**Kick-off: surveillance quadcopter with stabilised camera**

The regional police and fire services are tendering for a surveillance quadcopter with a camera gimbal. Crews will use it to search ground, watch fires and record accident scenes. We plan for 120 aircraft a year. It is a middle-priced professional tool: cost counts, but behind dependable flying and repair.

**Flying**
- Carry 3 kg under the body, camera unit included, and never exceed 12 kg at take-off.
- Hover for 18 minutes with 2 kg of payload, on 1,000 W. The crews' chargers take 22.2 V six-cell lithium-polymer packs.
- Take off from a clear circle 2.2 m across, and hold position by satellite.

**Camera**
- The crews keep their present camera: 540 g with lens, 134 mm wide, 118 mm high, 102 mm deep, 1/4-20 UNC foot, 12 V supply.
- Give a steady, level picture from the horizon to straight down while the aircraft leans 25° any way.
- Sweep 270° sideways without turning the aircraft.

**Transport and handling**
- No piece may need more than 900 x 750 x 650 mm in the vehicle.
- Crews put it together in the dark with simple hand tools. It must not be possible to put it together wrongly.
- They change batteries between flights, and replace a damaged rotor unit on site.

**Landing and weather**
- Touch down at 1.2 m/s without damage, with the level camera at least 80 mm above the ground.
- Survive light rain on the way home.

**Safety**
- One action at the aircraft, or one by radio, must cut every rotor drive, even if the flight electronics have hung.

Processes, materials and suppliers are open. Please bring a layout, the main sizes, and an honest list of what is missed or still needs a test.

# The design

**What 12 kg asks of four rotors**

At 12 kg each rotor holds up 29.4 N. For control in gusts I want about twice that, so I take 61 N a rotor. Allowing for the weight of the turning parts, I design each arm for 59 N. The other load cases are 30 N hanging from the belly and a landing at 1.2 m/s.

Hover time sets the propeller. With 2 kg of payload the budget is 11 kg, or 108 N. Four 700 mm discs cover 1.54 m², so the ideal power is 108^1.5 / √(2 x 1.225 x 1.54) = 578 W. At an assumed overall efficiency of 0.6, plus some 35 W for electronics, that is about 1,000 W. Propellers of 500 mm would need some 1,380 W and empty the same pack in 13 minutes.

Rotor axes 600 mm from the centre leave 148 mm between neighbouring discs and need a 1,900 mm circle. Six rotors could survive a motor failure. But two more sets of motor, propeller, speed controller and connectors add at least 0.8 kg before any structure, and the budget is already 12.0 kg with full payload. I stay with four, so a lost rotor loses the aircraft. It could fall on people, so the manual must forbid flying it over them. Whether crews can work that way, watching from the side, is still to be asked of the buyer; if not, it needs a parachute or six rotors.

**Motors without gears**

Each propeller sits directly on a flat outrunner motor giving 1.2 N m continuously and 1.8 N m at peak. Hover at 12 kg needs 29.4/61 x 1.8 = 0.87 N m. Thrust lifts the bell against the shaft's head, and a clip under the lower bearing passes it to the motor base. A wave spring preloads the two 6900 bearings with 25 N.

Four M3 screws hold each propeller, two on a 21.5 mm circle and two on an 18.5 mm one. Seen from above, the inner pair stands 60° anticlockwise from the outer on anticlockwise rotors, and 80° on clockwise ones, in bell, propeller and clamp disc alike. Four even holes would take either hand, and either way up. Here a propeller of the wrong hand, or upside down, has at least two holes 1.5 mm or more out of line, against 0.2 mm of play. The screws of a pair face each other, which keeps the balance. The propellers are bought drilled to a drawing of these patterns, which shows both angles running anticlockwise. An inner pair set 80° clockwise would fit its bell only upside down.

**Arms that leave the body**

With fixed arms the pods would span 849 + 104 = 953 mm, too much for the vehicle. Folding arms would fit, but their leads flex at every fold and a damaged arm stays on its hinge. I choose plug-in arms. A spigot enters a socket, a captive M50 x 1.5 collar draws them together, and a set screw locks it.

The moment at the coupling face is 59 N x 328 mm = 19.4 N m. Even with a slack collar, the 40 mm pilot takes this as a pair of forces of about 485 N. Its 0.05 mm play then moves the rotor 0.4 mm.

A pin in the socket runs in a slot of the spigot. It stands at a different angle for each sense of rotation, so in a socket of the wrong hand an arm would stand tilted by 60°, and its connector would stop it short. The key engages before the electrical connector does, and the connector carries no load.

The arm is 44.45 x 1.2 aluminium tube. Bending at its inner end is 59 x 324 / 1,717 mm³ = 11 MPa, so stiffness governs. Carbon tube of the same size would save about 0.2 kg over four arms. It costs more, and needs insulating from aluminium fittings in the wet. I estimate the lowest frequency of arms and frame at 54 Hz, between the 42 Hz of hover and its 84 Hz blade rate.

**A centre frame 50 mm deep**

At the root blocks the arm moment is 59 x 476 = 28.1 N m. Two 1.52 mm sheets bonded into one over a block's 54 mm width would see 338 MPa, above the yield of 6061-T6. Set 50 mm apart, they take it as about 560 N in their own planes. The lower sheet carries the avionics. The upper one is a ring, braced by the battery deck.

The hull is two formed ASA shells, which need only simple tools at 120 a year. The dome is ASA too, so the satellite receiver sees through it. The compass sits on the ring's rim at the nose, away from the main leads.

**Legs that spring**

A 12 kg landing at 1.2 m/s brings 8.6 J, and about 5 J more if the legs sink 40 mm. The legs are 7.938 x 1.2 tube in 42CrMo4, hardened to 47 HRC. Per volume it stores over twice the elastic energy of 7075 aluminium. I estimate 16 J for the four. The skids are 7075 tube, bonded into milled tees.

The level camera hangs 132 mm above the ground, so 92 mm is left if the legs sink 40 mm. Legs 40 mm shorter would leave only 52 mm. The lowest part of each leg stands upright, so it adds height but hardly any spring.

**Keeping the picture level**

Two axes would let the horizon tip in a sideways lean, so there are three: pan ±150°, roll ±35°, and tilt from 30° up to 120° down. The last 30° keep a downward view while the aircraft leans. Hollow-shaft motors drive directly, since gear backlash would show in the picture.

- **Tilt:** a 0.75 kg camera link, 5 mm out of balance, needs 0.04 N m; the motor gives 0.15.
- **Roll:** about 1.05 kg, equally out, needs 0.05 N m of 0.3.
- **Pan:** 1.5 kg, 5 mm out at a 25° lean, needs 0.03 N m of 0.3.

The camera screw shifts 4.8 mm any way for balancing. The tilt motor alone locates the cradle. The far bearing aligns itself and slides, so a small bending error can't bind the axis. Nylon sleeves stop each axis just beyond its range. The unit hangs on four silicone gel dampers, estimated at 20 Hz.

**Power and the independent stop**

The pack is 22.2 V, 16 Ah, 355 Wh; 300 Wh of it gives 18 minutes at 1,000 W. Full thrust draws about 170 A, against a 200 A fuse and 180 A connectors. The connectors' margin is under a tenth on an estimate, so current and heat must be measured, and the throttle limited if need be. A latching button on the rear flank, or a radio channel, opens the main switch directly. The flight controller has no part in it. The control receiver gets its 5 V straight from the main switch; fed through the flight controller, it would go dead with that unit and leave only the button.

Power leads latch into the distribution board from above. Arm leads run through the tubes. Most gimbal leads run through the hollow shafts, and the pan motor's own lead loops loosely round its post.

**How the pieces are made**

- **Frame and gimbal plates:** laser-cut aluminium. Yoke and cradle are bent from 5052, which takes tight bends.
- **Coupling pieces, motor base and bell:** turned 6061. The motor mount is turned and then milled.
- **Root blocks, leg bars and tees:** milled 6061.
- **Pods and caps:** injection-moulded PA6-GF30. At 480 of each a year, moulds are reasonable. The walls taper, and the vents, windows and screw holes face the pull.
- **Lead guides, clamps and gimbal covers:** printed PA12.

Rotor stators and magnet rings, gimbal motors, propellers, speed controllers, radios, flight controller and battery are bought.

**Build and service order**

Root blocks, leg bars and sockets go on the avionics plate, then electronics and ring. The lower shell, legs and upper shell follow. Power boards and belly plate come from below, then the deck from above, then the skids. Arms and gimbal are built on the bench and plugged in. Battery, dome and propellers come last.

In service, an arm comes off by one set screw and its collar, and the battery by four dome screws, its plug and two straps. Shells and legs are bonded, so replacing those is workshop work.

**Check against the brief**

- **12 kg limit:** to be weighed. The budget with the camera fitted is 10.5 kg, but my tally of the pieces is about 11.7 kg, and the cables have to fit into the 0.3 kg left.
- **3 kg payload:** the rotors lift it, but on that tally at most 0.3 kg remains beside the camera unit, less the cables. Missed within 12 kg. Frame and arms must shed 11.7 - 10.5 = 1.2 kg, plus the weight of the cables; how, without losing stiffness, has to be worked out. The legs need all their steel for the landing.
- **18 minutes on 1,000 W:** reached only at budget mass, and on paper. At 12 kg, expect about 1,130 W and 16 minutes, so missed. The same saving brings back the 18 minutes only if the assumed efficiency of 0.6 proves true, so a hover at 11 kg must be timed.
- **22.2 V packs:** met, with a six-cell lithium-polymer pack of 22.2 V.
- **2.2 m circle:** met, 1.9 m.
- **Satellite position hold:** to be tested. The leads' field at the compass is about 1 µT in hover, and grows with throttle.
- **Vehicle space:** met. The body needs 784 x 669 x 614 mm; an arm with its propeller is 718 mm long.
- **Camera fit and 25° lean:** met in range: 25° of 30° up, 115° of 120° down, 25° of 35° in roll. The 134 mm camera fits the 150 mm cradle; steadiness to be tested.
- **270° sweep:** met, 300°. Legs and skids stand in the picture when it looks sideways: they must fold away in flight, unless the buyer, still to be asked, can work with that.
- **Wrong assembly:** met for matching arms to sockets, and for propellers: one of the wrong hand, or upside down, takes at most two of its four screws. Missed for the couplings: nothing warns of an arm's collar or set screw left loose. A catch that engages only a tight collar must replace the set screw, and block the rotors until it does; how it does both has to be worked out.
- **Battery and arm change on site:** possible with hex keys; times to be tested, also in the dark. If loose dome screws get lost, captive ones must replace them.
- **Landing:** to be tested. If one skid lands first, its two legs hold only 8 J of the 16; that case has to be worked out, and may need stronger legs.
- **Camera clearance:** met at rest, 132 mm. If the legs sink 40 mm in a hard landing, about 92 mm is left, 12 mm of it for a deeper sink; the landing test has to show how far they do sink.
- **Light rain:** to be tested. Pods have vents and drains, and the gimbal is unsealed: its boards need a coating and the camera a hood first.
- **Stop:** met by layout by radio, for a flight controller that hangs or loses its power; to be proved on every aircraft. If the main switch's own 5 V fails, the radio stop fails with it and only the button is left, so the receiver needs a second feed from the 5 V regulator. Missed at the aircraft: the button sits among running propellers, and must move to where a hand needn't pass them; how has to be worked out. The warning beside it, to stop them by radio and never to reach in, isn't in the model yet.
- **Frequencies:** to be tested. Hard throttle passes through 54 Hz at about 3,250 rpm; if the arms shake there, the frame must be stiffened to ring above the rotors' top 61 Hz.
- **Price:** not costed.

The lighter frame and arms, the collars' catch, a stop button within safe reach, the receiver's second feed and the gimbal's coating and hood are not in the model that follows. Without them I won't release it.

design.py (build123d, millimetres) builds the pieces and their assembly, and ends with product, the parts list, where each made piece names the folder of its shop programs. Its other words: bodies: what moves as one, the first standing still; joins: how the copies of a body hold; joints: a tree, each at 0 in the pose drawn; cables: drawn only; order: each copy with the way it comes from, and how far; show: about six seconds of the product at work; yearly: how many are made in a year; spec: the ratings, loads, sizes and flows of such a product; drives: what moves each axis; tools: tool points with their payload; balances: it walks, flies, swims or balances. Part 1 of 4:

FILE: design.py
"""Surveillance quadcopter with a three-axis camera gimbal. The nose points to -y."""
import math
from functools import cache

from build123d import *

# ---------------------------------------------------------------- stock and fasteners
THIN, PLATE, STOUT, HEAVY = 1.52, 1.9, 2.28, 4.76
PITCH = {3: 0.5, 4: 0.7}
CLEAR = {3: 3.4, 4: 4.5}
CLINCH_HOLE = {3: 4.2, 4: 5.4, 5: 6.4}
BOARD_HOLE = 3.2  # for M3
QUARTER_INCH, UNC_PITCH, SMA_PITCH = 6.35, 1.27, 0.706  # 1/4-20 UNC on the camera, 1/4-36 UNS on the aerials
RUN_OUT = 3  # pitches of drilled hole under a blind thread
DRILL_POINT = 118
M3_NUT = (5.5, 3, 2.4)  # ISO 4032
EDGE = 0.5  # lead-in chamfer
PIN_FIT = 0.02  # interference
PIN_D, PIN_L, PIN_PLAY = 3, 6, 0.02  # ISO 2338 dowels, pressed into one piece and reamed to slide in the other
PIN_HOLE = PIN_D - PIN_FIT

# ---------------------------------------------------------------- layout
ROTOR_R = 600
ARM_Z = 472
ARM_ANGLES = (-135, -45, 45, 135)  # front left, front right, rear right, rear left
ROTOR_SENSES = (1, -1, 1, -1)  # 1 is anticlockwise from above
BLADE_ANGLES = (123, 37, 136, 52)
STUB_TURN = 45  # the shells are drawn with their stubs along x and y

# ---------------------------------------------------------------- shells and dome
WALL = 2.2
BODY_R, BELLY_DEPTH, LAND_HEIGHT = 178, 66, 40
LOWER_FLANK = ((BODY_R, 0, 3), (173, 18, 26), (156, 42, 40), (136, 60, 58), (117, BELLY_DEPTH, 90))  # radius, distance from the seam, lean
UPPER_FLANK = ((BODY_R, 0, 3), (174, 19, 20), (167, 34, 36), (158, LAND_HEIGHT, 90))
STUB_D, STUB_END, STUB_BLEND = 51, 255, 12
HATCH_D, BOND_LINE = 296, 0.18
STOP_BUSH, STOP_BODY, STOP_HOLE, STOP_HEAD, STOP_NUT = (12, 0.75, 12), 18, 12.2, (18, 9), 14  # the stop button on the rear flank, M12 x 0.75
STOP_SINKS = (0.05, 0.4)  # where its head and its nut meet the curved wall
BELLY_OPENING, BELLY_CORNER = (184, 136), 10
LEG_SLOT_X, LEG_SLOT, BOLT_ACCESS_X, BOLT_ACCESS_D = 112, (32, 10), 73.5, 11.5
BELLY_Z = ARM_Z - BELLY_DEPTH
DOME_R, DOME_WALL, DOME_RIM, DOME_Z = 178, 1.65, 78.7, 436
DOME_SCREW_LEAN = 52
GASKET_D, GASKET_BORE, GASKET_T = 321, 309, 4  # soft sponge; the rim presses a third into it
BRACKET_R, BRACKET_W, BRACKET_FOOT, BRACKET_NOSE = 144, 16, (18, 56), 8
PAD_D, PAD_T, PAD_FREE = 10, 1.6, 2  # rubber washer between bracket and dome, squeezed and free
DOME_WASHER = (9, 4.3, 0.8)  # nylon, under each screw's head

# ---------------------------------------------------------------- centre frame
BLOCK_R, BLOCK_L, BLOCK_W, BLOCK_H = 124, 20, 54, 50
BLOCK_BORE, BLOCK_SCREW_Y, BLOCK_THREAD, BLOCK_CORNER = 46.55, 23, 9, 2
FLOOR_Z, RING_Z = ARM_Z - BLOCK_H / 2, ARM_Z + BLOCK_H / 2
DECK_Z, UNDER_Z = RING_Z + 2 * THIN, BELLY_Z - PLATE
FLOOR_D, RING_D, RING_BORE, DECK_D = 284, 292, 180, 212
BELLY_PLATE = (196, 178, 36)  # width, length, corner
FLOOR_WINDOW, RING_WINDOW = (120, 20, 30), (120, 28, 46)  # radius, width, sweep of the lightening slots
WIRE_HOLE_R, WIRE_HOLE_D = 72, 28
DECK_SCREW_R, DECK_SCREW_Y = 96, 24  # the deck braces the ring along both diagonals, with two screws at each arm
DECK_SLOTS = [(-8, -68, 40), (8, -68, 40), (-8, 68, 40), (8, 68, 40), (76, 0, 40)]  # x, y, length
DECK_SLOT_W = 9
BAR_T, BAR_H = 12.7, FLOOR_Z - THIN - BELLY_Z - WALL
DECK_POST_X, BAR_END_X, BAR_THREAD = 24, 60, 10
BAR_SCREW_X = (-BAR_END_X, -DECK_POST_X, DECK_POST_X, BAR_END_X)
DECK_POST, RING_LUG_D = (4, 7, BLOCK_H, 8, 10), 16  # four posts carry the battery's ends on the leg bars: thread, flats, length, stud, socket
BAR_WINDOWS = [(0, 38), (-42, 26), (42, 26)]  # middle, length
BAR_RAIL, BAR_CORNER, BAR_FOOT = 3.5, 5.5, 66

# ---------------------------------------------------------------- landing gear
ROD_D, LEG_WALL = 7.938, 1.2
SKID_D, SKID_WALL = 9.525, 0.9
SKID_X, SKID_L, LEG_Y = 328, 780, 83
TEE_W, TEE_L, TEE_H, TEE_ROOT, TEE_EDGE = 12.7, 34, 27.5, 7, 5
TEE_SKID_BORE, TEE_LEG_BORE, TEE_VENT = 9.7, 8.3, 5  # both tubes are bonded in
SKID_Z = TEE_W / 2
LEG_FOOT_Z, LEG_BEND_Z, LEG_R, LEG_SWEEP, LEG_TOP = 14, 63, 400, 60, 54  # the camera stays 80 up even when the legs sink 40
LEG_GRIP, LEG_BORE, LEG_NOSE, LEG_END_PLAY = 24, 8.1, 9, 0.5  # depth, size and surround of the seat that the leg is bonded in
LEG_BOLT_AT, LEG_BOLT_HOLE = 8, 4.1  # an M4 bolt through seat and leg, near the leg's end, keeps it in and takes its twist
CAP_D, CAP_L, CAP_END, CAP_BORE = 11.5, 12, 2, 9.3
LEG_WAY = Vector(math.sin(math.radians(LEG_SWEEP)), 0, -math.cos(math.radians(LEG_SWEEP)))  # out of the seat
LEG_UNDER = Vector(LEG_WAY.Z, 0, -LEG_WAY.X)
LEG_KNEE = Vector(SKID_X - LEG_R, 0, LEG_BEND_Z) - LEG_UNDER * LEG_R
LEG_END = LEG_KNEE - LEG_WAY * LEG_TOP
BAR_MOUTH = LEG_END + LEG_WAY * LEG_GRIP - Vector(0, 0, BELLY_Z + WALL)
BAR_BOLT = BAR_MOUTH - LEG_WAY * (LEG_GRIP - LEG_BOLT_AT)

# ---------------------------------------------------------------- arm and coupling
# Arms and centre frame together ring at 54 Hz at the lowest, above the 41 to 43 turns a second of a hover and below its blade rate.
COUPLING_R, THREAD_D, THREAD_PITCH, THREAD_L = 272, 50, 1.5, 16.5  # M50 x 1.5
SOCKET_L, SOCKET_D, SOCKET_HOLLOW, SOCKET_BORE, PILOT_D, PILOT_DEPTH = 160, 46.4, 42.3, 38.1, 41, 50
SOCKET_R, SOCKET_STEP = COUPLING_R - SOCKET_L, SOCKET_L - PILOT_DEPTH
SOCKET_OUTSIDE = [(SOCKET_D / 2 - EDGE, 0), (SOCKET_D / 2, EDGE), (SOCKET_D / 2, SOCKET_L - THREAD_L), (THREAD_D / 2 - 1, SOCKET_L - THREAD_L),
                  (THREAD_D / 2, SOCKET_L - THREAD_L + 1), (THREAD_D / 2, SOCKET_L - 1), (THREAD_D / 2 - 1, SOCKET_L)]
SOCKET_INSIDE = [(SOCKET_HOLLOW / 2 + 0.3, 0), (SOCKET_HOLLOW / 2, 0.3), (SOCKET_HOLLOW / 2, SOCKET_STEP - 4), (SOCKET_BORE / 2, SOCKET_STEP - 1.5),
                 (SOCKET_BORE / 2, SOCKET_STEP), (PILOT_D / 2, SOCKET_STEP), (PILOT_D / 2, SOCKET_L - 1.5), (PILOT_D / 2 + EDGE, SOCKET_L)]
CONNECTOR, CONNECTOR_L, CONTACT_Y, CONTACT_L = (11, 26), 14, 7, 9  # a polarised blind-mate pair
END_PLAY = 1.2  # between the connector's halves when the spigot's flange is home, so that the collar clamps metal only
SHROUD_L, SHROUD_WALL, EAR_X, EAR_T, CONNECTOR_FLOAT = 10, 1.5, 11.5, 2, 0.8  # the plug's shroud lies within the spigot
CARRIER_T, CARRIER_PLAY, CARRIER_PILOT, CARRIER_PIN, CARRIER_PIN_TURN = 5, 0.4, 2.3, (2, 5), -45  # a pin clocks each carrier to the key
PILOT_L, PILOT_PLAY, FLANGE_D, FLANGE_T, SEAT_D, SEAT_L = 40, 0.05, 47.5, 4, 41.75, 50
SPIGOT_BORE, SPIGOT_LIP, SEAT_BORE = 36.2, 31.75, 38.1
SPIGOT_R, SPIGOT_L, SPIGOT_STEP = COUPLING_R - PILOT_L, PILOT_L + FLANGE_T + SEAT_L, SHROUD_L + EAR_T + CARRIER_T
SPIGOT_OUTSIDE = [(PILOT_D / 2 - 0.8, 0), ((PILOT_D - PILOT_PLAY) / 2, 1.5), ((PILOT_D - PILOT_PLAY) / 2, PILOT_L), (FLANGE_D / 2, PILOT_L),
                  (FLANGE_D / 2, PILOT_L + FLANGE_T), (SEAT_D / 2, PILOT_L + FLANGE_T), (SEAT_D / 2, SPIGOT_L - EDGE), (SEAT_D / 2 - EDGE, SPIGOT_L)]
SPIGOT_INSIDE = [(SPIGOT_BORE / 2 + 0.3, 0), (SPIGOT_BORE / 2, 0.3), (SPIGOT_BORE / 2, SPIGOT_STEP), (SPIGOT_LIP / 2, SPIGOT_STEP), (SPIGOT_LIP / 2, SPIGOT_STEP + 2),
                 (SPIGOT_BORE / 2, SPIGOT_STEP + 3), (SPIGOT_BORE / 2, SPIGOT_L - SEAT_L + 2), (SEAT_BORE / 2, SPIGOT_L - SEAT_L + 4), (SEAT_BORE / 2, SPIGOT_L)]
SEAL_Z, SEAL_W, SEAL_D, SEAL_RING = 32, 2.15, 38.6, (38, 1.5)  # groove for an O-ring of that bore and cord
PIN_SINK = 0.1  # radial pins lie just under the turned face
KEY_L, KEY_Z, KEY_SLOT_W, KEY_FLARE = 5, 18, 3.06, 2  # the key turns the arm upright well before shroud and contacts meet
KEY_TURNS = {1: 180, -1: 120}  # by the rotor's sense, so that an arm enters only a socket of its own hand
COLLAR_R, COLLAR_D, COLLAR_L, COLLAR_BORE, KNURL = 256, 56, 42, 44.8, (2, 21)
COLLAR_LIP = COUPLING_R + FLANGE_T - COLLAR_R
COLLAR_THREAD_L, COLLAR_RELIEF, COLLAR_CORE = 13.5, 16.5, 48.4
COLLAR_OUTSIDE = [(COLLAR_D / 2 - 1.5, 0), (COLLAR_D / 2, KNURL[0]), (COLLAR_D / 2, KNURL[1]), (24.5, 27), (23.5, COLLAR_L)]
COLLAR_INSIDE = [(THREAD_D / 2 + 0.3, 0), (THREAD_D / 2, 0.3), (THREAD_D / 2, COLLAR_THREAD_L), (THREAD_D / 2 + 0.2, COLLAR_THREAD_L),
                 (THREAD_D / 2 + 0.2, COLLAR_RELIEF), (COLLAR_CORE / 2, COLLAR_RELIEF), (COLLAR_CORE / 2, COLLAR_LIP), (COLLAR_BORE / 2, COLLAR_LIP),
                 (COLLAR_BORE / 2, COLLAR_L)]
COLLAR_GRUB_Z = COLLAR_LIP - FLANGE_T / 2  # a set screw on the spigot's flange locks the collar
TUBE_D, TUBE_WALL = 44.45, 1.2
NECK_X = 66  # from the rotor axis to the tube's end
TUBE_R = COUPLING_R + FLANGE_T
TUBE_L = ROTOR_R - NECK_X - TUBE_R
TUBE_SCREWS, TUBE_PINS, TUBE_PIN_L = (43, TUBE_L - 24), (30, TUBE_L - 12), 4  # under the tube; the pins set the rotor's axis upright
TUBE_DRAIN = (60, 3)  # place and size, under the tube

# ---------------------------------------------------------------- motor mount and pod; heights from the arm's axis
MOTOR_Z, MOUNT_STEP_Z, MOUNT_REBATE_Z, MOUNT_LAND_Z = -6, 5, -11, -15.5  # the motor's foot, the step under its rotor, its screws' seat, the speed controller's seat
MOUNT_SEAT_L, MOUNT_FLANGE, MOUNT_NOSE, MOUNT_LAND_W, MOUNT_RECESS, MOUNT_REBATE = 36, (44.2, 2), 25, 18, (19, 4.5), (56, 12.5, 4)
MOUNT_OPEN_X, MOUNT_HOLLOW_X, MOUNT_DECK_X, MOUNT_REBATE_X = -45, -33, -31, -20  # from the rotor axis
EXIT_X, EXIT_W, EXIT_Z, EXIT_CORNER = (-50, MOUNT_HOLLOW_X + 0.5), 25.6, -12, 3.5  # the leads' square-sided window in the mount's underside
ARM_LEAD_D, LEAD_Y, SIGNAL_Y, LEAD_Z, LEAD_BEND = 4.5, 6.4, 10, -20, 18  # 12 AWG and the throttle pair, where they leave the guide
GUIDE_PLAY, GUIDE_TUNNEL, GUIDE_TUNNEL_Y = 0.2, (7.4, ARM_LEAD_D + 0.2), 7.75  # a nylon guide fills the window, with two curved tunnels
CLAMP_X, CLAMP_W, CLAMP_T, CLAMP_BITE = -29, 8, 4, 0.45  # the clamp squeezes the leads' silicone against the guide
MOUNT_AXIS = MOUNT_SEAT_L + NECK_X
MOUNT_OUTSIDE = [(SEAT_D / 2 - EDGE, 0), (SEAT_D / 2, EDGE), (SEAT_D / 2, MOUNT_SEAT_L), (MOUNT_FLANGE[0] / 2, MOUNT_SEAT_L),
                 (MOUNT_FLANGE[0] / 2, MOUNT_SEAT_L + MOUNT_FLANGE[1]), (SEAT_D / 2, MOUNT_SEAT_L + MOUNT_FLANGE[1]), (SEAT_D / 2, MOUNT_AXIS + MOUNT_NOSE)]
MOUNT_INSIDE = [(SEAT_BORE / 2, 0), (SEAT_BORE / 2, MOUNT_AXIS + MOUNT_HOLLOW_X), (0, MOUNT_AXIS + MOUNT_HOLLOW_X), (0, MOUNT_AXIS + MOUNT_NOSE)]
POD_WALL = 1.6
POD_R = 52
POD_FLANK = ((POD_R, 0), (51, 15), (48.5, 30), 11)  # three points of the side, and the corner's radius
CAP_FLANK = ((POD_R, 0), (50.8, 20), (47.5, 42), 9)
NECK_FLARE = ((MOUNT_FLANGE[1] - NECK_X, 22.7), (-54, 23.9), (-42, 28))
HUB_HOLE_D = 42  # the motor's warm air leaves here
POD_SCREW_X, POD_SEAT_T, WELL = 20, 2, (3, 3.3)  # the seat between a post and its screw's head, and the radii of a screw's well
WELL_OPEN_Z = -12  # below this the cap screws' wells are open to the outside, and leave no feather edge in the flank
POD_POST = (3, 5.5, 8, 8, 6)  # two posts clamp the speed controller's ears to the mount, and carry the pod: thread, flats, length, stud, socket
CAP_SCREW_R, CAP_SCREW_SEAT, CAP_BOSS_D, TAPPING_PILOT, CAP_PILOT_DEPTH = 47.2, 4, 6.4, 2.4, 20
VENT_X, VENT, FIN_WINDOW_PLAY = 31, (5, 30), 1  # the speed controller's fins stand in a window of the pod's floor
POD_RIB, POD_RIB_PITCH, RIB_DRAFT, RIB_ROOT_R = (1.2, 9), 8, 0.5, 0.4  # root and height; a pair of ribs carries each post's boss to the flank, so that the pod can't rock
RIB_NOTCH = (25, 3.5)  # width and depth, where the leads cross the ribs
POD_DRAIN = (20, 3)  # place and size, between each pair of ribs on both sides of the boss

# ---------------------------------------------------------------- rotor motor, heights from its foot
MOTOR_SCREW_R = 19  # 4 x M4 on a 38 circle
SHAFT_D, BEARING_D, BEARING_W, BEARING_TOP, SHIELD_SINK = 10, 22, 6, 29.5, 0.3  # two 6900 bearings
MOTOR_BEARING = (SHAFT_D, BEARING_D, BEARING_W, 13.8)  # bore, outside, width, inner ring's shoulder
BASE_D, BASE_FOOT, BASE_H, STATOR_BORE = 46, 7, 31, 30
STATOR_Z, STATOR_H, STATOR_D, TEETH, MAGNETS = 17, 12, 78, 36, 40
BASE_OUTSIDE = [(BASE_D / 2 - EDGE, 0), (BASE_D / 2, EDGE), (BASE_D / 2, BASE_FOOT), (16, BASE_FOOT), (16, STATOR_Z), (STATOR_BORE / 2 - 0.03, STATOR_Z),
                (STATOR_BORE / 2 - 0.03, BASE_H - EDGE), (STATOR_BORE / 2 - EDGE, BASE_H)]
BASE_SEAT, BASE_SHOULDER = BEARING_D - 0.01, 19  # M7 seats, with retaining compound for a hot motor; each bearing goes in from its own end
BASE_INSIDE = [(BASE_SEAT / 2 + 0.3, 0), (BASE_SEAT / 2, 0.3), (BASE_SEAT / 2, BEARING_W), (BASE_SHOULDER / 2, BEARING_W), (BASE_SHOULDER / 2, BEARING_TOP - BEARING_W),
               (BASE_SEAT / 2, BEARING_TOP - BEARING_W), (BASE_SEAT / 2, BASE_H - 0.3), (BASE_SEAT / 2 + 0.3, BASE_H)]
BELL_D, RIM_D, BELL_Z, RIM_H, WEB_Z, BOSS_D, BELL_H = 85, 82, 30.5, 3.5, 4.5, 28, 29.5
BELL_OUTSIDE = [(RIM_D / 2 - 0.3, 0), (RIM_D / 2 - 0.03, 0.3), (RIM_D / 2 - 0.03, RIM_H), (BELL_D / 2, RIM_H), (BELL_D / 2, 6.5), (BELL_D / 2 - 1, 7.5),
                (BOSS_D / 2 + 2, 7.5), (BOSS_D / 2, 9.5), (BOSS_D / 2, BELL_H - 0.3), (BOSS_D / 2 - 0.3, BELL_H)]
BELL_INSIDE = [(STATOR_D / 2, 0), (STATOR_D / 2, WEB_Z), (SHAFT_D / 2 + 0.3, WEB_Z), (SHAFT_D / 2 + 0.01, WEB_Z + 0.3), (SHAFT_D / 2 + 0.01, BELL_H)]
BELL_WINDOWS, WINDOW_R, SPOKE_W, WINDOW_CORNER = 6, (19, 37), 6, 4
MAGNET_RING_H = 18
WAVE = (13.5, SHAFT_D + 0.2, 0.7)  # the spring that preloads both bearings, drawn as a ring of its fitted height
SLEEVE = (WAVE[0], SHAFT_D + 0.1, BELL_Z + WEB_Z - BEARING_TOP - WAVE[2])
SPACER_L, SPACER_COLLAR = BEARING_TOP - 2 * BEARING_W - 0.4, (18.4, 7, 10)  # between the inner rings, and short, so that the spring loads the balls
SPACER_OUTSIDE = [(SLEEVE[0] / 2, 0), (SLEEVE[0] / 2, SPACER_COLLAR[1]), (SPACER_COLLAR[0] / 2, SPACER_COLLAR[1]), (SPACER_COLLAR[0] / 2, SPACER_COLLAR[2]),
                  (SLEEVE[0] / 2, SPACER_COLLAR[2]), (SLEEVE[0] / 2, SPACER_L)]
HUB_Z = BELL_Z + BELL_H
SHAFT_TAIL, SHAFT_HEAD_D, SHAFT_HEAD_H, SHAFT_BORE, CLIP_GROOVE, CLIP_T = 3, 12, 8, 6, (8, 1.1), 1
SHAFT_L, JOURNAL_D = SHAFT_TAIL + HUB_Z + SHAFT_HEAD_H, SHAFT_D - 0.01  # g6: the shaft slides through its bearings by hand
SHAFT_OUTSIDE = [(JOURNAL_D / 2 - EDGE, 0), (JOURNAL_D / 2, EDGE), (JOURNAL_D / 2, SHAFT_L - SHAFT_HEAD_H), (SHAFT_HEAD_D / 2, SHAFT_L - SHAFT_HEAD_H),
                 (SHAFT_HEAD_D / 2, SHAFT_L - EDGE), (SHAFT_HEAD_D / 2 - EDGE, SHAFT_L)]
GRUB_Z, FLAT_DEPTH, FLAT_L = 44, 0.6, 8

# ---------------------------------------------------------------- propeller
PROP_SCREW_R, PROP_THREAD, HUB_H = (10.75, 9.25), 8, 12  # a pair of M3 on each radius
PROP_TURNS = {1: 60, -1: 80}  # from the outer to the inner pair, by the rotor's sense, so that a propeller fits only a bell of its own hand, and one way up
TRAILING_EDGE = 0.9
BLADE = [  # a catalogue carbon propeller: radius; leading edge y, z; trailing edge y, z; thickness
    (9, 10, 0, -10, 0, 10), (25, 12, 0.5, -14, -3.5, 8), (50, 14, 3.5, -28, -9, 5.6), (85, 17, 5, -44, -13, 4.6), (130, 18, 6, -41, -9, 4.2),
    (180, 17, 7, -34, -3, 3.8), (230, 15, 8, -27, 1.5, 3.2), (280, 12, 9, -20, 5, 2.6), (320, 9, 10, -14, 7.5, 2.1), (342, 6, 10.5, -9, 9, 1.8),
    (350, 2, 10.5, -4, 10, 1.4)]
BLADE_STATIONS, CAMBER = 24, 0.03

# ---------------------------------------------------------------- electrics
BATTERY, BATTERY_PAD_T, STRAP_Y, STRAP_W, STRAP_T = (77, 193, 66), 3, 50, 20, 1.5
BATTERY_PAD, BATTERY_PAD_Y, PAD_HOLE = (70, 46, BATTERY_PAD_T), 69, 9  # solid EPDM, 70 Shore A, over the posts: the pack rings at 130 Hz or more, twice the rotors' top rate
BATTERY_TRAY = (69, 185, 1.5)  # a hard sheet on the pads keeps the pack's pouch from the posts' screws
MAIN_AT, MAIN_Y, MAIN_PIN, MAIN_PLUG, MAIN_PLUG_EAR, MAIN_EAR_T = (52, 22), 7, 7, (12, 28, 18), 20, 5  # the battery's keyed connector in the deck
MAIN_Z, MAIN_LEAD_D, MAIN_BEND = DECK_Z - THIN, 6.5, 19.5  # 8 AWG
MAIN_SWITCH, MAIN_SWITCH_X, SWITCH_EAR = (28, 44, 42), 94, 27  # it stands on edge; its four leads leave toward the middle, and turn up and down
EAR = (9, 2)  # width and thickness of a unit's mounting ears
BOARD_T, STANDOFF_L = 1.6, 10  # the boards hang from the avionics plate, with their small plugs and fuses toward the belly plate
BOARD_Z = FLOOR_Z - STANDOFF_L
PDB_D, PDB_SCREWS, FEED_R, MAIN_X = 112, 45, 46, 44  # M3 on a 45 square
# Keyed, latching two-pole sockets stand on the board's back and rise through the avionics plate, so that they are plugged from above
ARM_PAIR = dict(size=(10, 20), height=16, pole=5, pin=4.5)
MAIN_PAIR = dict(size=(14, 28), height=18, pole=7, pin=7)
PAIR_WALL, PAIR_DEPTH, PAIR_GRIP, PAIR_ROOM, TERMINAL_PROUD = 1.2, 9, 9, 1.2, 1.5
LATCH_W, LATCH_T, LATCH_BARB, LATCH_DROP = 5, 1.2, 0.7, 4
MAIN_DRILL, FEED_DRILL = MAIN_PAIR["pin"] + 0.1, ARM_PAIR["pin"] + 0.1
REGULATOR, REGULATOR_AT, REGULATOR_SCREW_Y = (24, 46), (71, 25), 18.5
PDB_SOCKETS = {"5 V": (-42, -9), "12 V": (11, -43), "sense": (-42, 9), "gimbal": (12, 44)}
REGULATOR_IN, REGULATOR_OUT = (7.8, -17), ((-7.8, 17), (7.8, 17))
ESC, ESC_EAR = (62, 26, 13), (8, 2)  # the speed controller lies across the arm, under the motor mount, on thermal paste
SENSOR_SOCKET = (0, 7.5)
CONTROLLER, CONTROLLER_PAD = (40, 62, 22), (12, 12, 4)
CONTROLLER_SOCKET, CONTROLLER_GRID = (8, 4.5, 4), (12, 14, 3, 4)  # its sockets face up, under the deck: size; pitches and counts
RADIO, RADIO_EAR, RECEIVER = (30, 52, 14), 31, (46, 26, 12)
DATA_RADIO_AT, VIDEO_AT, RECEIVER_AT = (-68, 0), (0, -58), (0, 54)
GPS_X, GPS_D, GPS_H, GPS_POST_R, GPS_LEAD_HOLE = -68, 52, 14, 19, 12  # above the battery
GPS_POST = (3, 5.5, 70, 6, 8)  # thread, flats, length, stud, socket
COMPASS, COMPASS_R, COMPASS_TURN, COMPASS_EAR = (16, 22, 8), 139, -105, 15  # on the ring's rim, at the nose: the leads' field is about 1 uT there in a hover
COMPASS_POST = (3, 5.5, 20, 6, 8)
WHIP_AT, WHIP_L, STUB_AERIAL_AT, STUB_AERIAL_L, SMA_HOLE = (-74, -16), 68, (62, -14), 42, 6.5
CONTROL_AERIALS, CONTROL_AERIAL_L = [(-32, 58), (32, 58)], 42  # half a wave apart, behind the pan motor
AERIALS = [WHIP_AT, STUB_AERIAL_AT, *CONTROL_AERIALS]
BUTTON_AT, BUTTON_BODY, BUTTON_BUSH, BUTTON_HOLE = (0, 60), (9.5, 14), (7, 0.75, 5), 7.3  # an M7 x 0.75 bush
GROMMET_LIP = 1.5
LINK_AT, LINK_BUSH, LINK_HOLE, LINK_BACK, LINK_NUT, LINK_PLUG, LINK_DROP = (0, -57), (14, 1, 10), 14.2, (20, 4), 17, (18, 14), 4  # the gimbal's connector, M14 x 1
PANEL_NUT_T, JACK_L, AERIAL_DROP = 1.6, 13, 5

# ---------------------------------------------------------------- gimbal
DAMPER_X, DAMPER_Y, DAMPER_D, ISOLATOR_Z = 84, 60, 23, 373
DAMPER_H = UNDER_Z - ISOLATOR_Z - STOUT
BUSH_H, BUSH_NECK, POST_D, POST_FOOT = 7, 12, 8, 2
DAMPER_SQUEEZE = 0.8  # dampers and bushes are silicone gel, 45 Shore 00: the gimbal swings on them at 20 Hz, under half the rotors' rate
POST_L = POST_FOOT + BUSH_H + STOUT + DAMPER_H
POST_OUTSIDE = [(DAMPER_D / 2 - 1, 0), (DAMPER_D / 2 - 0.5, EDGE), (DAMPER_D / 2 - 0.5, POST_FOOT), (POST_D / 2, POST_FOOT), (POST_D / 2, POST_L - EDGE),
                (POST_D / 2 - EDGE, POST_L)]
POST_INSIDE = [(CLEAR[4] / 2, 0), (CLEAR[4] / 2, POST_L)]
ISOLATOR_D, ISOLATOR_ARM, ISOLATOR_PAD = 88, 18, 25
BIG_MOTOR = dict(d=63, length=24, foot=8, hub=20, bore=10, foot_r=15, face_r=19)  # pan and roll
SMALL_MOTOR = dict(d=40, length=20, foot=7, hub=12, bore=7, foot_r=10, face_r=10)  # tilt; its hub and screws
MOTOR_THREAD, PILOT_H, BUSH_WALL, BUSH_PLAY = 6, 2, 1, 0.3
LEAD_SLOT_W = 7  # the pan motor goes into its cup with its lead in this slot
HOUSING_D, HOUSING_BORE, HOUSING_DEPTH, HOUSING_TOP, HOUSING_FLANGE, HOUSING_SCREW_R = 68, 64.5, 18, 2.5, (84, 5), 38
HOUSING_OUTSIDE = [(HOUSING_FLANGE[0] / 2, 0), (HOUSING_FLANGE[0] / 2, HOUSING_FLANGE[1]), (HOUSING_D / 2, HOUSING_FLANGE[1]),
                   (HOUSING_D / 2, HOUSING_DEPTH + HOUSING_TOP - 1), (HOUSING_D / 2 - 1, HOUSING_DEPTH + HOUSING_TOP)]
HOUSING_INSIDE = [(HOUSING_BORE / 2 + EDGE, 0), (HOUSING_BORE / 2, EDGE), (HOUSING_BORE / 2, HOUSING_DEPTH), (8, HOUSING_DEPTH), (8, HOUSING_DEPTH + HOUSING_TOP)]
PAN_TOP_Z = ISOLATOR_Z + STOUT + HOUSING_DEPTH
PAN_POST_L, BARREL_D, BARREL_H, WAIST_D, PAN_FLANGE = 82, 30, 48, 19, (46, 5)
PAN_POST_Z = PAN_TOP_Z - BIG_MOTOR["length"] - PAN_POST_L
PAN_POST_OUTSIDE = [(BARREL_D / 2 - 1, 0), (BARREL_D / 2, 1), (BARREL_D / 2, BARREL_H - 3), (WAIST_D / 2, BARREL_H + 2), (WAIST_D / 2, PAN_POST_L - PAN_FLANGE[1]),
                    (PAN_FLANGE[0] / 2, PAN_POST_L - PAN_FLANGE[1]), (PAN_FLANGE[0] / 2, PAN_POST_L), (BIG_MOTOR["hub"] / 2, PAN_POST_L),
                    (BIG_MOTOR["hub"] / 2, PAN_POST_L + PILOT_H - 0.3), (BIG_MOTOR["hub"] / 2 - 0.3, PAN_POST_L + PILOT_H)]
PAN_BORE_DEPTH, CABLE_WINDOW = 58, (35, 22, 10)  # height, length, width
HANGER_T, HANGER_SEAT, HANGER_ROOT, HANGER_ROOT_H, HANGER_SCREWS = 9.525, 9.8, 10, 22, (5.5, 16.5)  # its seat and screws
# The gimbal balances about all three axes: its centre lies ahead of the pan axis, and the camera a little behind the tilt axis.
GIMBAL_Y, ROLL_DROP = -30, 99
ROLL_FACE_Y = 80  # the roll motor, behind the camera
ROLL_FOOT_Y = ROLL_FACE_Y + BIG_MOTOR["length"]
ROLL_BACK_Y = ROLL_FOOT_Y + HEAVY
GIMBAL_Z = PAN_POST_Z - ROLL_DROP
STRUT_W, STRUT_END, STRUT_SCREWS = 11, 38, (43.5, 54)  # heights from the roll axis
STRUT_Y = GIMBAL_Y + ROLL_BACK_Y
HANGER = [(HANGER_ROOT, 0), (HANGER_ROOT, HANGER_ROOT_H), (24, HANGER_ROOT_H), (STRUT_Y + STRUT_W, -1), (STRUT_Y + STRUT_W, STRUT_END - ROLL_DROP),
          (STRUT_Y, STRUT_END - ROLL_DROP), (STRUT_Y, -19), (22, 0)]
HANGER_BLEND = 5
HANGER_THREAD, POST_SCREW_WELL = 9, (8, 11)  # depth of thread; counterbore across and deep
ROLL_PLATE_W, ROLL_PLATE_TOP, ROLL_PLATE_BOTTOM, ROLL_PLATE_CORNER = 72, 60, -42, 6
GIMBAL_BOARD, GIMBAL_BOARD_SCREWS, GIMBAL_BOARD_BORE = (68, 52), 45, 16  # M3 on a 45 square; the roll shaft's leads come through its middle
BOARD_LIFT = STANDOFF_L - HEAVY
GIMBAL_SOCKET = (8, 5)  # the sockets lie on its outer face, open to the fingers while the cover is off
GIMBAL_SOCKETS = {"tilt": (27, 0), "sensor": (-27, 0), "roll": (0, -22), "pan": (-13, 22), "feed": (-4, 22), "command": (5, 22)}
COVER_WALL, COVER_H, COVER_CORNER, COVER_BOSS_D = 1.5, 16, 4, 6.4
COVER_SCREW, COVER_NOTCHES, SENSOR_NOTCH = (26, 32), (32, 8), 8  # widths of the leads' ways, above and below
CAMERA_X, CAMERA_Y, CAMERA_H, LENS_X, LENS_Z, TRIPOD_Y = (-80, 54), (-13, 39), 98, 3, -5, 7
CAMERA_SOCKET_Z, CAMERA_PLUG, PLUG_NOSE = 34, (12, 26, 8), (3, 7, 6)  # on its side, above the cradle's cheek
CRADLE_X, CRADLE_FLOOR, CRADLE_W, BEND_R = (CAMERA_X[0] - 7, CAMERA_X[1] + 9), -42, 32, 6  # inside faces
CRADLE = [(CRADLE_X[0] - HEAVY / 2, 0), (CRADLE_X[0] - HEAVY / 2, CRADLE_FLOOR - HEAVY / 2), (CRADLE_X[1] + HEAVY / 2, CRADLE_FLOOR - HEAVY / 2),
          (CRADLE_X[1] + HEAVY / 2, 0)]
CRADLE_WINDOWS, CRADLE_WINDOW_D = (-55, -31), 14
TRIM_HOLE, TRIM_PAD, TRIM_WASHER, CAMERA_SCREW_L = 16, 36, (28, 6.6, 2), 12.7  # the 1/4-20 UNC camera screw moves 4.8 any way, to trim roll and tilt
TILT_FOOT_X, YOKE_LEFT_X = CRADLE_X[1] + 40, CRADLE_X[0] - 8
YOKE_W, YOKE_CUT, YOKE_PADS, YOKE_LUG = 32, 45, (40, 48, 42), 11  # the yoke's back
YOKE = [(YOKE_LEFT_X - HEAVY / 2, 0), (YOKE_LEFT_X - HEAVY / 2, ROLL_FACE_Y - HEAVY / 2), (TILT_FOOT_X + HEAVY / 2 - YOKE_CUT, ROLL_FACE_Y - HEAVY / 2),
        (TILT_FOOT_X + HEAVY / 2, ROLL_FACE_Y - HEAVY / 2 - YOKE_CUT), (TILT_FOOT_X + HEAVY / 2, 0)]
TILT_HUB_D, TILT_HUB_L = 27, TILT_FOOT_X - SMALL_MOTOR["length"] - CRADLE_X[1] - HEAVY
TILT_HUB_OUTSIDE = [(TILT_HUB_D / 2 - EDGE, 0), (TILT_HUB_D / 2, EDGE), (TILT_HUB_D / 2, TILT_HUB_L), (SMALL_MOTOR["hub"] / 2, TILT_HUB_L),
                    (SMALL_MOTOR["hub"] / 2, TILT_HUB_L + PILOT_H - 0.3), (SMALL_MOTOR["hub"] / 2 - 0.3, TILT_HUB_L + PILOT_H)]
TILT_HUB_INSIDE = [(SMALL_MOTOR["bore"] / 2, 0), (SMALL_MOTOR["bore"] / 2, TILT_HUB_L + PILOT_H)]
HUB_WINDOW = (8.5, 8)  # place and size of the video lead's way out
# The tilt motor alone locates the cradle. The idler is a self-aligning 135 bearing, good for 2.5 degrees, that slides in a closed cup; the cup shifts on its screws.
IDLER_BEARING, IDLER_FLOAT, IDLER_SHIFT = (5, 19, 6, 10.2), 2, 0.5
IDLER_D, IDLER_L, IDLER_FLANGE, IDLER_SCREW_R, IDLER_RECESS = 22, 14.5, (37, 2.5), 15, (14, 3.3)
IDLER_SEAT, IDLER_DEPTH, IDLER_HOLE = IDLER_BEARING[1] + 0.03, IDLER_BEARING[2] + 2 * IDLER_FLOAT, CLEAR[3] + 2 * IDLER_SHIFT
IDLER_OUTSIDE = [(IDLER_D / 2 - 0.3, 0), (IDLER_D / 2, 0.3), (IDLER_D / 2, HEAVY), (IDLER_FLANGE[0] / 2, HEAVY), (IDLER_FLANGE[0] / 2, HEAVY + IDLER_FLANGE[1]),
                 (IDLER_D / 2, HEAVY + IDLER_FLANGE[1]), (IDLER_D / 2, IDLER_L - 1), (IDLER_D / 2 - 1, IDLER_L)]
IDLER_INSIDE = [(IDLER_SEAT / 2 + 0.3, 0), (IDLER_SEAT / 2, 0.3), (IDLER_SEAT / 2, IDLER_DEPTH), (IDLER_RECESS[0] / 2, IDLER_DEPTH),
                (IDLER_RECESS[0] / 2, IDLER_DEPTH + IDLER_RECESS[1]), (0, IDLER_DEPTH + IDLER_RECESS[1]), (0, IDLER_L)]
IDLER_SPACER, IDLER_WASHER = (9, 5.2, CRADLE_X[0] - HEAVY - YOKE_LEFT_X + IDLER_FLOAT), (7, 3.2, 0.5)
# The tilt joint goes 30 past straight down, so that a downward view stays steady while the aircraft leans.
PAN_RANGE, ROLL_RANGE, TILT_UP, TILT_DOWN, OVERRUN = 150, 35, 30, 120, 5  # nylon sleeves stop each axis a little beyond its range
ROLL_OVERRUN = 1  # the roll stops catch the yoke before the camera reaches the pan post
STOP_SLEEVE, ROLL_SLEEVE, ROLL_STOP_R, TILT_STOP_R, PAN_PIN = (6, 3.2, 8), (8, 4.2, 30), 38, 22, (9, 28)  # the pan pin's depth and length
SENSOR_BOARD, SENSOR_X, SENSOR_SCREW_X, SENSOR_COVER_H, SENSOR_STANDOFF = (34, 22), 41, 13, 7.5, 6
SENSOR_LIFT = SENSOR_STANDOFF - HEAVY
LENS_THREAD_D, LENS_THREAD_L, LENS_RING, GLASS_D, GLASS_Z, GLASS_T = 42, 5, 6, 38, 38, 2  # M42 x 1 lens mount
LENS = [(0, -LENS_THREAD_L), (LENS_THREAD_D / 2, -LENS_THREAD_L), (LENS_THREAD_D / 2, 0), (33, 0), (33, 14), (31, 15), (31, 19), (27, 21), (27, 29), (25, 30), (25, 41), (23.5, 42),
        (GLASS_D / 2 + 1, 42), (GLASS_D / 2 + 0.05, GLASS_Z + GLASS_T), (GLASS_D / 2 + 0.05, GLASS_Z), (0, GLASS_Z)]
TILT_POSE = 6

LOW = (Align.CENTER, Align.CENTER, Align.MIN)
HIGH = (Align.CENTER, Align.CENTER, Align.MAX)
SIDES = (-1, 1)


# ================================================================ sketches and cutters
def circle_points(radius, count, start=45):
    return [(radius * math.cos(a), radius * math.sin(a)) for a in (math.radians(start + 360 * k / count) for k in range(count))]


def corners(x, y):
    return [(sx * x, sy * y) for sy in SIDES for sx in SIDES]


def outline(points, plane=Plane.XZ):
    with BuildSketch(plane) as sketch:
        with BuildLine():
            Polyline(*points, close=True)
        make_face()
    return sketch.sketch


def section(outside, inside=None):
    """Half the section of a turned piece."""
    return outline(outside + (inside or [(0, outside[0][1]), (0, outside[-1][1])])[::-1])


def strip(points, thickness, radius, plane):
    """The edge view of a bent strip whose middle runs through the points."""
    with BuildSketch(plane) as sketch:
        with BuildLine():
            FilletPolyline(*points, radius=radius + thickness / 2)
        trace(line_width=thickness)
    return sketch.sketch


@cache
def tapped(size, depth):
    """What a blind thread takes away, downward from z = 0."""
    with BuildPart() as cutter:
        Cylinder(size / 2, depth, align=HIGH)
        Cylinder((size - PITCH[size]) / 2, depth + RUN_OUT * PITCH[size], align=HIGH)
    return cutter.part


def holes(*groups):
    """Round holes, as (diameter, places)."""
    with BuildSketch() as sketch:
        for d, places in groups:
            with Locations(*places):
                Circle(d / 2)
    return sketch.sketch


def curved_slots(radius, width, sweep, start):
    with BuildSketch() as sketch:
        for k in range(4):
            SlotArc(CenterArc((0, 0), radius, start + 90 * k - sweep / 2, sweep, mode=Mode.PRIVATE), width)
    return sketch.sketch


def arm_points(radius, across=(0,)):
    """Places beside each arm's centre line, in the aircraft's axes."""
    return [tuple(Vector(radius, y).rotate(Axis.Z, angle))[:2] for angle in ARM_ANGLES for y in across]


# ================================================================ body
@cache
def hull(flank, side, inset=0, reach=STUB_END):
    """Half the body with its four stubs, solid: side 1 above the seam, -1 below."""
    leans = [math.radians(lean) for _, _, lean in flank]
    points = [(r - inset * math.cos(a), side * (z - inset * math.sin(a)) if z else 0) for (r, z, _), a in zip(flank, leans)]
    with BuildPart() as body:
        with BuildSketch(Plane.XZ):
            with BuildLine():
                Spline(*points, tangents=[(-math.sin(a), side * math.cos(a)) for a in leans])
                Polyline(points[-1], (0, points[-1][1]), (0, 0), points[0])
            make_face()
        revolve(axis=Axis.Z)
        for k in range(4):
            with BuildSketch(Plane.YZ.rotated((0, 0, 90 * k)).offset(BLOCK_R)):
                Circle(STUB_D / 2 - inset)
                split(bisect_by=Plane.XZ, keep=Keep.BOTTOM if side > 0 else Keep.TOP)
            extrude(amount=reach - BLOCK_R)
        roots = [e for e in body.edges().filter_by(GeomType.BSPLINE) if 5 < e.bounding_box().size.Z < STUB_D / 2 + 1]
        fillet(roots, STUB_BLEND + inset)
    return body.part


BAR_SCREWS = [(x, s * LEG_Y) for s in SIDES for x in BAR_SCREW_X]
BOLT_ACCESS = corners(BOLT_ACCESS_X, LEG_Y)


def belly_cutouts():
    with BuildSketch() as sketch:
        RectangleRounded(*BELLY_OPENING, BELLY_CORNER)
        with Locations(*corners(LEG_SLOT_X, LEG_Y)):
            SlotOverall(*LEG_SLOT)
        add(holes((CLEAR[4], BAR_SCREWS), (BOLT_ACCESS_D, BOLT_ACCESS)))
    return sketch.sketch


@cache
def make_lower_shell():
    with BuildPart() as shell:
        add(hull(LOWER_FLANK, -1))
        add(hull(LOWER_FLANK, -1, WALL, STUB_END + 1), mode=Mode.SUBTRACT)
        extrude(belly_cutouts().rotate(Axis.Z, -STUB_TURN), amount=-BELLY_DEPTH, mode=Mode.SUBTRACT)
        split(bisect_by=Plane.XY.offset(-BOND_LINE / 2), keep=Keep.BOTTOM)
    return shell.part


STOP_SEAT = Rot(0, 0, 90 - STUB_TURN) * Pos(UPPER_FLANK[1][0], 0, UPPER_FLANK[1][1]) * Rot(0, 90 - UPPER_FLANK[1][2], 0)


@cache
def make_upper_shell():
    with BuildPart() as shell:
        add(hull(UPPER_FLANK, 1))
        add(hull(UPPER_FLANK, 1, WALL, STUB_END + 1), mode=Mode.SUBTRACT)
        Hole(HATCH_D / 2)
        with Locations(STOP_SEAT):
            Hole(STOP_HOLE / 2, 3 * WALL)
        split(bisect_by=Plane.XY.offset(BOND_LINE / 2))
    return shell.part


DOME_SCREW_WAYS = [Rot(0, 0, angle) * Rot(0, DOME_SCREW_LEAN, 0) for angle in ARM_ANGLES]


@cache
def make_dome():
    with BuildPart() as dome:
        Sphere(DOME_R)
        Sphere(DOME_R - DOME_WALL, mode=Mode.SUBTRACT)
        split(bisect_by=Plane.XY.offset(DOME_RIM))
        with Locations(*DOME_SCREW_WAYS):
            Cylinder(CLEAR[4] / 2, DOME_R + 1, align=LOW, mode=Mode.SUBTRACT)
    return dome.part


@cache
def make_ring(outside, bore, length):
    """A gasket, washer, spacer or sleeve."""
    with BuildPart() as ring:
        Cylinder(outside / 2, length, align=LOW)
        Hole(bore / 2)
    return ring.part


def make_dome_gasket():
    return make_ring(GASKET_D, GASKET_BORE, GASKET_T)


# The bracket's foot stands on z = 0, with its screws on x = 0; its tab lies square to the dome screw.
TAB_NORMAL = Vector(math.sin(math.radians(DOME_SCREW_LEAN)), 0, math.cos(math.radians(DOME_SCREW_LEAN)))
TAB_WAY = Vector(-TAB_NORMAL.Z, 0, TAB_NORMAL.X)
TAB_HOLE = Vector(-BLOCK_R, 0, DOME_Z - RING_Z - THIN) + TAB_NORMAL * (DOME_R - DOME_WALL - PAD_T - THIN / 2)
TAB_KNEE = TAB_HOLE + TAB_WAY * ((BRACKET_R - BLOCK_R - TAB_HOLE.X) / TAB_WAY.X)
BRACKET = [(0, THIN / 2), (TAB_KNEE.X, THIN / 2), (TAB_KNEE.X, TAB_KNEE.Z), (TAB_HOLE.X, TAB_HOLE.Z)]

@cache
def make_dome_bracket():
    with BuildPart() as bracket:
        extrude(strip(BRACKET, THIN, THIN, Plane.XZ), amount=BRACKET_W / 2, both=True)
        with BuildSketch():
            RectangleRounded(*BRACKET_FOOT, 4)
            with Locations(*[(0, s * BLOCK_SCREW_Y) for s in SIDES]):
                Circle(CLEAR[4] / 2, mode=Mode.SUBTRACT)
        extrude(amount=THIN)
        with Locations(Plane(TAB_HOLE, z_dir=TAB_NORMAL)):
            Cylinder(BRACKET_NOSE, THIN)
            Hole(CLINCH_HOLE[4] / 2, THIN)
    return bracket.part


# ================================================================ centre frame
BLOCK_SCREWS = arm_points(BLOCK_R, (-BLOCK_SCREW_Y, BLOCK_SCREW_Y))
RADIO_SCREWS = [(DATA_RADIO_AT[0], s * RADIO_EAR) for s in SIDES] + [(s * RADIO_EAR, VIDEO_AT[1]) for s in SIDES]
SWITCH_SCREWS = [(MAIN_SWITCH_X, s * SWITCH_EAR) for s in SIDES]
ARM_TERMINALS = [Rot(0, 0, angle) * Pos(FEED_R, 0) for angle in ARM_ANGLES]
MAIN_EARS = [(0, s * MAIN_PLUG_EAR) for s in SIDES]
MAIN_POLES = [(0, s * MAIN_Y) for s in SIDES]
MAIN_PLUG_SCREWS = [(MAIN_AT[0], MAIN_AT[1] + y) for _, y in MAIN_EARS]
DECK_POSTS = corners(DECK_POST_X, LEG_Y)
COMPASS_SEAT = Rot(0, 0, COMPASS_TURN) * Pos(COMPASS_R, 0)
COMPASS_POSTS = [tuple((COMPASS_SEAT * Pos(0, s * COMPASS_EAR)).position)[:2] for s in SIDES]
WIRE_HOLES = arm_points(WIRE_HOLE_R)
DECK_SCREWS = arm_points(DECK_SCREW_R, (-DECK_SCREW_Y, DECK_SCREW_Y))
GPS_POSTS = [(GPS_X + x, y) for x, y in circle_points(GPS_POST_R, 3, 0)]
BOARD_SCREWS = corners(PDB_SCREWS / 2, PDB_SCREWS / 2) + [(sx * REGULATOR_AT[0], REGULATOR_AT[1] + sy * REGULATOR_SCREW_Y) for sx in SIDES for sy in SIDES]
DAMPERS = corners(DAMPER_X, DAMPER_Y)


@cache
def make_avionics_plate():
    with BuildPart() as plate:
        with BuildSketch():
            Circle(FLOOR_D / 2)
            add(curved_slots(*FLOOR_WINDOW, 0), mode=Mode.SUBTRACT)
            add(holes((CLEAR[4], BLOCK_SCREWS + BAR_SCREWS), (CLINCH_HOLE[3], RADIO_SCREWS + SWITCH_SCREWS + BOARD_SCREWS), (WIRE_HOLE_D, WIRE_HOLES)), mode=Mode.SUBTRACT)
            for pair, places in ((ARM_PAIR, ARM_TERMINALS), (MAIN_PAIR, [(MAIN_X, 0)])):
                with Locations(*places):
                    RectangleRounded(*[side + 2 * PAIR_ROOM for side in pair["size"]], 2, mode=Mode.SUBTRACT)
        extrude(amount=THIN)
    return plate.part


@cache
def make_support_ring():
    with BuildPart() as ring:
        with BuildSketch():
            Circle(RING_D / 2)
            add(curved_slots(*RING_WINDOW, 0), mode=Mode.SUBTRACT)
            Circle(RING_BORE / 2, mode=Mode.SUBTRACT)
            add(holes((RING_LUG_D, DECK_POSTS)))
            add(holes((CLEAR[4], BLOCK_SCREWS + DECK_POSTS), (CLINCH_HOLE[3], DECK_SCREWS), (CLEAR[3], COMPASS_POSTS)), mode=Mode.SUBTRACT)
        extrude(amount=THIN)
    return ring.part


@cache
def make_deck():
    with BuildPart() as deck:
        with BuildSketch():
            Circle(DECK_D / 2)
            for x, y, length in DECK_SLOTS:
                with Locations((x, y)):
                    SlotOverall(length, DECK_SLOT_W, rotation=90, mode=Mode.SUBTRACT)
            with Locations(*corners((BATTERY[0] + STRAP_T) / 2, STRAP_Y)):
                SlotOverall(STRAP_W + 5, 2 * STRAP_T, rotation=90, mode=Mode.SUBTRACT)
            with Locations(MAIN_AT):
                RectangleRounded(MAIN_PLUG[0] + 0.6, MAIN_PLUG[1] + 0.6, 2, mode=Mode.SUBTRACT)
            add(holes((CLEAR[3], DECK_SCREWS + GPS_POSTS + MAIN_PLUG_SCREWS), (CLEAR[4], DECK_POSTS), (GPS_LEAD_HOLE, [(GPS_X, 0)])), mode=Mode.SUBTRACT)
        extrude(amount=THIN)
    return deck.part


@cache
def make_belly_plate():
    with BuildPart() as plate:
        with BuildSketch():
            RectangleRounded(*BELLY_PLATE)
            add(holes((CLEAR[4], BAR_SCREWS), (CLINCH_HOLE[4], DAMPERS), (SMA_HOLE, AERIALS),
                      (BUTTON_HOLE, [BUTTON_AT]), (LINK_HOLE, [LINK_AT])), mode=Mode.SUBTRACT)
        extrude(amount=PLATE)
    return plate.part


BLOCK_THREADS = [Plane((y, s * BLOCK_H / 2, BLOCK_L / 2), z_dir=(0, s, 0)) for s in SIDES for y in (-BLOCK_SCREW_Y, BLOCK_SCREW_Y)]


@cache
def make_root_block():
    with BuildPart() as block:
        with BuildSketch():
            RectangleRounded(BLOCK_W, BLOCK_H, BLOCK_CORNER)
            Circle(BLOCK_BORE / 2, mode=Mode.SUBTRACT)
        extrude(amount=BLOCK_L)
        chamfer(block.faces().sort_by(Axis.Z)[-1].inner_wires()[0].edges(), EDGE)
        with Locations(*BLOCK_THREADS):
            add(tapped(4, BLOCK_THREAD), mode=Mode.SUBTRACT)
        with Locations(Plane.YZ.offset(BLOCK_W / 2) * Pos(0, BLOCK_L / 2)):
            Cylinder(PIN_HOLE / 2, BLOCK_W / 2, align=HIGH, mode=Mode.SUBTRACT)
    return block.part


def leg_bar_face():
    """The bar from the front, its foot on y = 0; each end is square to the leg that it takes."""
    under, over = BAR_MOUTH + LEG_UNDER * LEG_NOSE, BAR_MOUTH - LEG_UNDER * LEG_NOSE
    heel = under - LEG_WAY * ((under.X - BAR_FOOT) / LEG_WAY.X)
    right = [(BAR_FOOT, 0), (heel.X, heel.Z), (under.X, under.Z), (over.X, over.Z), (over.X, BAR_H)]
    with BuildSketch() as sketch:
        Polygon(*right, *[(-x, z) for x, z in right[::-1]], align=None)
        fillet([v for v in sketch.vertices() if abs(v.X) < BAR_FOOT + 1 and v.Y > 1], BAR_CORNER)
        for x, length in BAR_WINDOWS:
            with Locations((x, BAR_H / 2)):
                RectangleRounded(length, BAR_H - 2 * BAR_RAIL, BAR_CORNER, mode=Mode.SUBTRACT)
    return sketch.sketch


def on_bar(point, way, side):
    return Plane((side * point.X, point.Z, BAR_T / 2), z_dir=(side * way.X, way.Z, 0))


BAR_THREADS = [Plane((x, y, BAR_T / 2), z_dir=(0, s, 0)) for y, s in ((BAR_H, 1), (0, -1)) for x in BAR_SCREW_X]
BAR_SEATS = [on_bar(BAR_MOUTH, LEG_WAY, s) for s in SIDES]
BAR_BOLTS = [on_bar(BAR_BOLT + LEG_UNDER * LEG_NOSE, LEG_UNDER, s) for s in SIDES]


@cache
def make_leg_bar():
    with BuildPart() as bar:
        extrude(leg_bar_face(), amount=BAR_T, dir=(0, 0, 1))
        with Locations(*BAR_THREADS):
            add(tapped(4, BAR_THREAD), mode=Mode.SUBTRACT)
        with Locations(*BAR_SEATS):
            Cylinder(LEG_BORE / 2, LEG_GRIP + LEG_END_PLAY, align=HIGH, mode=Mode.SUBTRACT)
        with Locations(*BAR_BOLTS):
            Cylinder(LEG_BOLT_HOLE / 2, LEG_NOSE, align=HIGH, mode=Mode.SUBTRACT)
            Cylinder(2, BAR_H, align=HIGH, mode=Mode.SUBTRACT)
    return bar.part


# ================================================================ landing gear
LEG_FOOT = Vector(SKID_X, 0, LEG_FOOT_Z)
LEG_BOLT = Plane(LEG_END - LEG_FOOT + LEG_WAY * LEG_BOLT_AT + LEG_UNDER * ROD_D / 2, z_dir=LEG_UNDER)


@cache
def make_leg():
    with BuildPart() as leg:
        with BuildLine() as path:
            Line((0, 0, 0), (0, 0, LEG_BEND_Z - LEG_FOOT_Z))
            TangentArc((0, 0, LEG_BEND_Z - LEG_FOOT_Z), LEG_KNEE - LEG_FOOT, tangent=(0, 0, 1))
            Line(LEG_KNEE - LEG_FOOT, LEG_END - LEG_FOOT)
        with BuildSketch():
            Circle(ROD_D / 2)
            Circle(ROD_D / 2 - LEG_WALL, mode=Mode.SUBTRACT)
        sweep(path=path.wire())
        with Locations(LEG_BOLT):
            Hole(LEG_BOLT_HOLE / 2, ROD_D)
    return leg.part


@cache
def make_skid():
    with BuildPart() as skid:
        Cylinder(SKID_D / 2, SKID_L)
        Hole(SKID_D / 2 - SKID_WALL)
    return skid.part


def tee_face():
    """The skid runs along x, and the leg comes down y."""
    with BuildSketch() as face:
        Rectangle(TEE_L, TEE_W)
        Rectangle(TEE_W, TEE_H, align=(Align.CENTER, Align.MIN))
        fillet([v for v in face.vertices() if abs(v.X) < TEE_W and 0 < v.Y < TEE_W], TEE_ROOT)
    return face.sketch


TEE_SEAT, TEE_END = Plane((0, TEE_H, 0), z_dir=(0, 1, 0)), Plane.YZ.offset(TEE_L / 2)
TEE_GRIP = SKID_Z + TEE_H - LEG_FOOT_Z


@cache
def make_skid_tee():
    with BuildPart() as tee:
        extrude(tee_face(), amount=TEE_W / 2, both=True)
        rims = [e for face in tee.faces().filter_by(Axis.Z) for e in face.edges()]
        fillet([e for e in rims if abs(e.center().X) < TEE_L / 2 - EDGE and e.center().Y < TEE_H - EDGE], TEE_EDGE)
        with Locations(TEE_END):
            Hole(TEE_SKID_BORE / 2, TEE_L)
        with Locations(TEE_SEAT):
            CounterBoreHole(TEE_VENT / 2, TEE_LEG_BORE / 2, TEE_GRIP, TEE_H)
        with Locations(TEE_SEAT.offset(-TEE_GRIP)):
            CounterSinkHole(TEE_VENT / 2, TEE_LEG_BORE / 2, TEE_VENT, DRILL_POINT)
    return tee.part


@cache
def make_skid_cap():
    with BuildPart() as cap:
        with Locations((0, 0, CAP_END)):
            Cylinder(CAP_D / 2, CAP_L, align=HIGH)
        fillet(cap.edges().sort_by(Axis.Z)[-1], CAP_END)
        Cylinder(CAP_BORE / 2, CAP_L, align=HIGH, mode=Mode.SUBTRACT)
    return cap.part


# ================================================================ arm; its pieces point outward along z, with +x downward
def radial(z, radius, angle=0):
    """A place on a round piece's side, looking outward."""
    return Rot(0, 0, angle) * Pos(radius, 0, z) * Rot(0, 90, 0)


SOCKET_PIN = radial(BLOCK_R - SOCKET_R, SOCKET_D / 2, 90)
SOCKET_KEYS = {sense: radial(SPIGOT_R + KEY_Z - SOCKET_R, SOCKET_D / 2, turn) for sense, turn in KEY_TURNS.items()}
SOCKET_CARRIER_PIN = radial(SOCKET_STEP + CARRIER_T / 2, SOCKET_D / 2, CARRIER_PIN_TURN)
SPIGOT_CARRIER_PIN = radial(SPIGOT_STEP - CARRIER_T / 2, (PILOT_D - PILOT_PLAY) / 2, CARRIER_PIN_TURN)
SPIGOT_SCREW, SPIGOT_PIN = (radial(TUBE_R - SPIGOT_R + z, SEAT_D / 2) for z in (TUBE_SCREWS[0], TUBE_PINS[0]))
MOUNT_SCREW, MOUNT_PIN = (radial(z - TUBE_L + MOUNT_SEAT_L, SEAT_D / 2) for z in (TUBE_SCREWS[1], TUBE_PINS[1]))
COLLAR_GRUB = radial(COLLAR_GRUB_Z, COLLAR_D / 2)
CARRIER_PIN_HOLE = CARRIER_PIN[0] - PIN_FIT
EARS = [(s * EAR_X, 0) for s in SIDES]
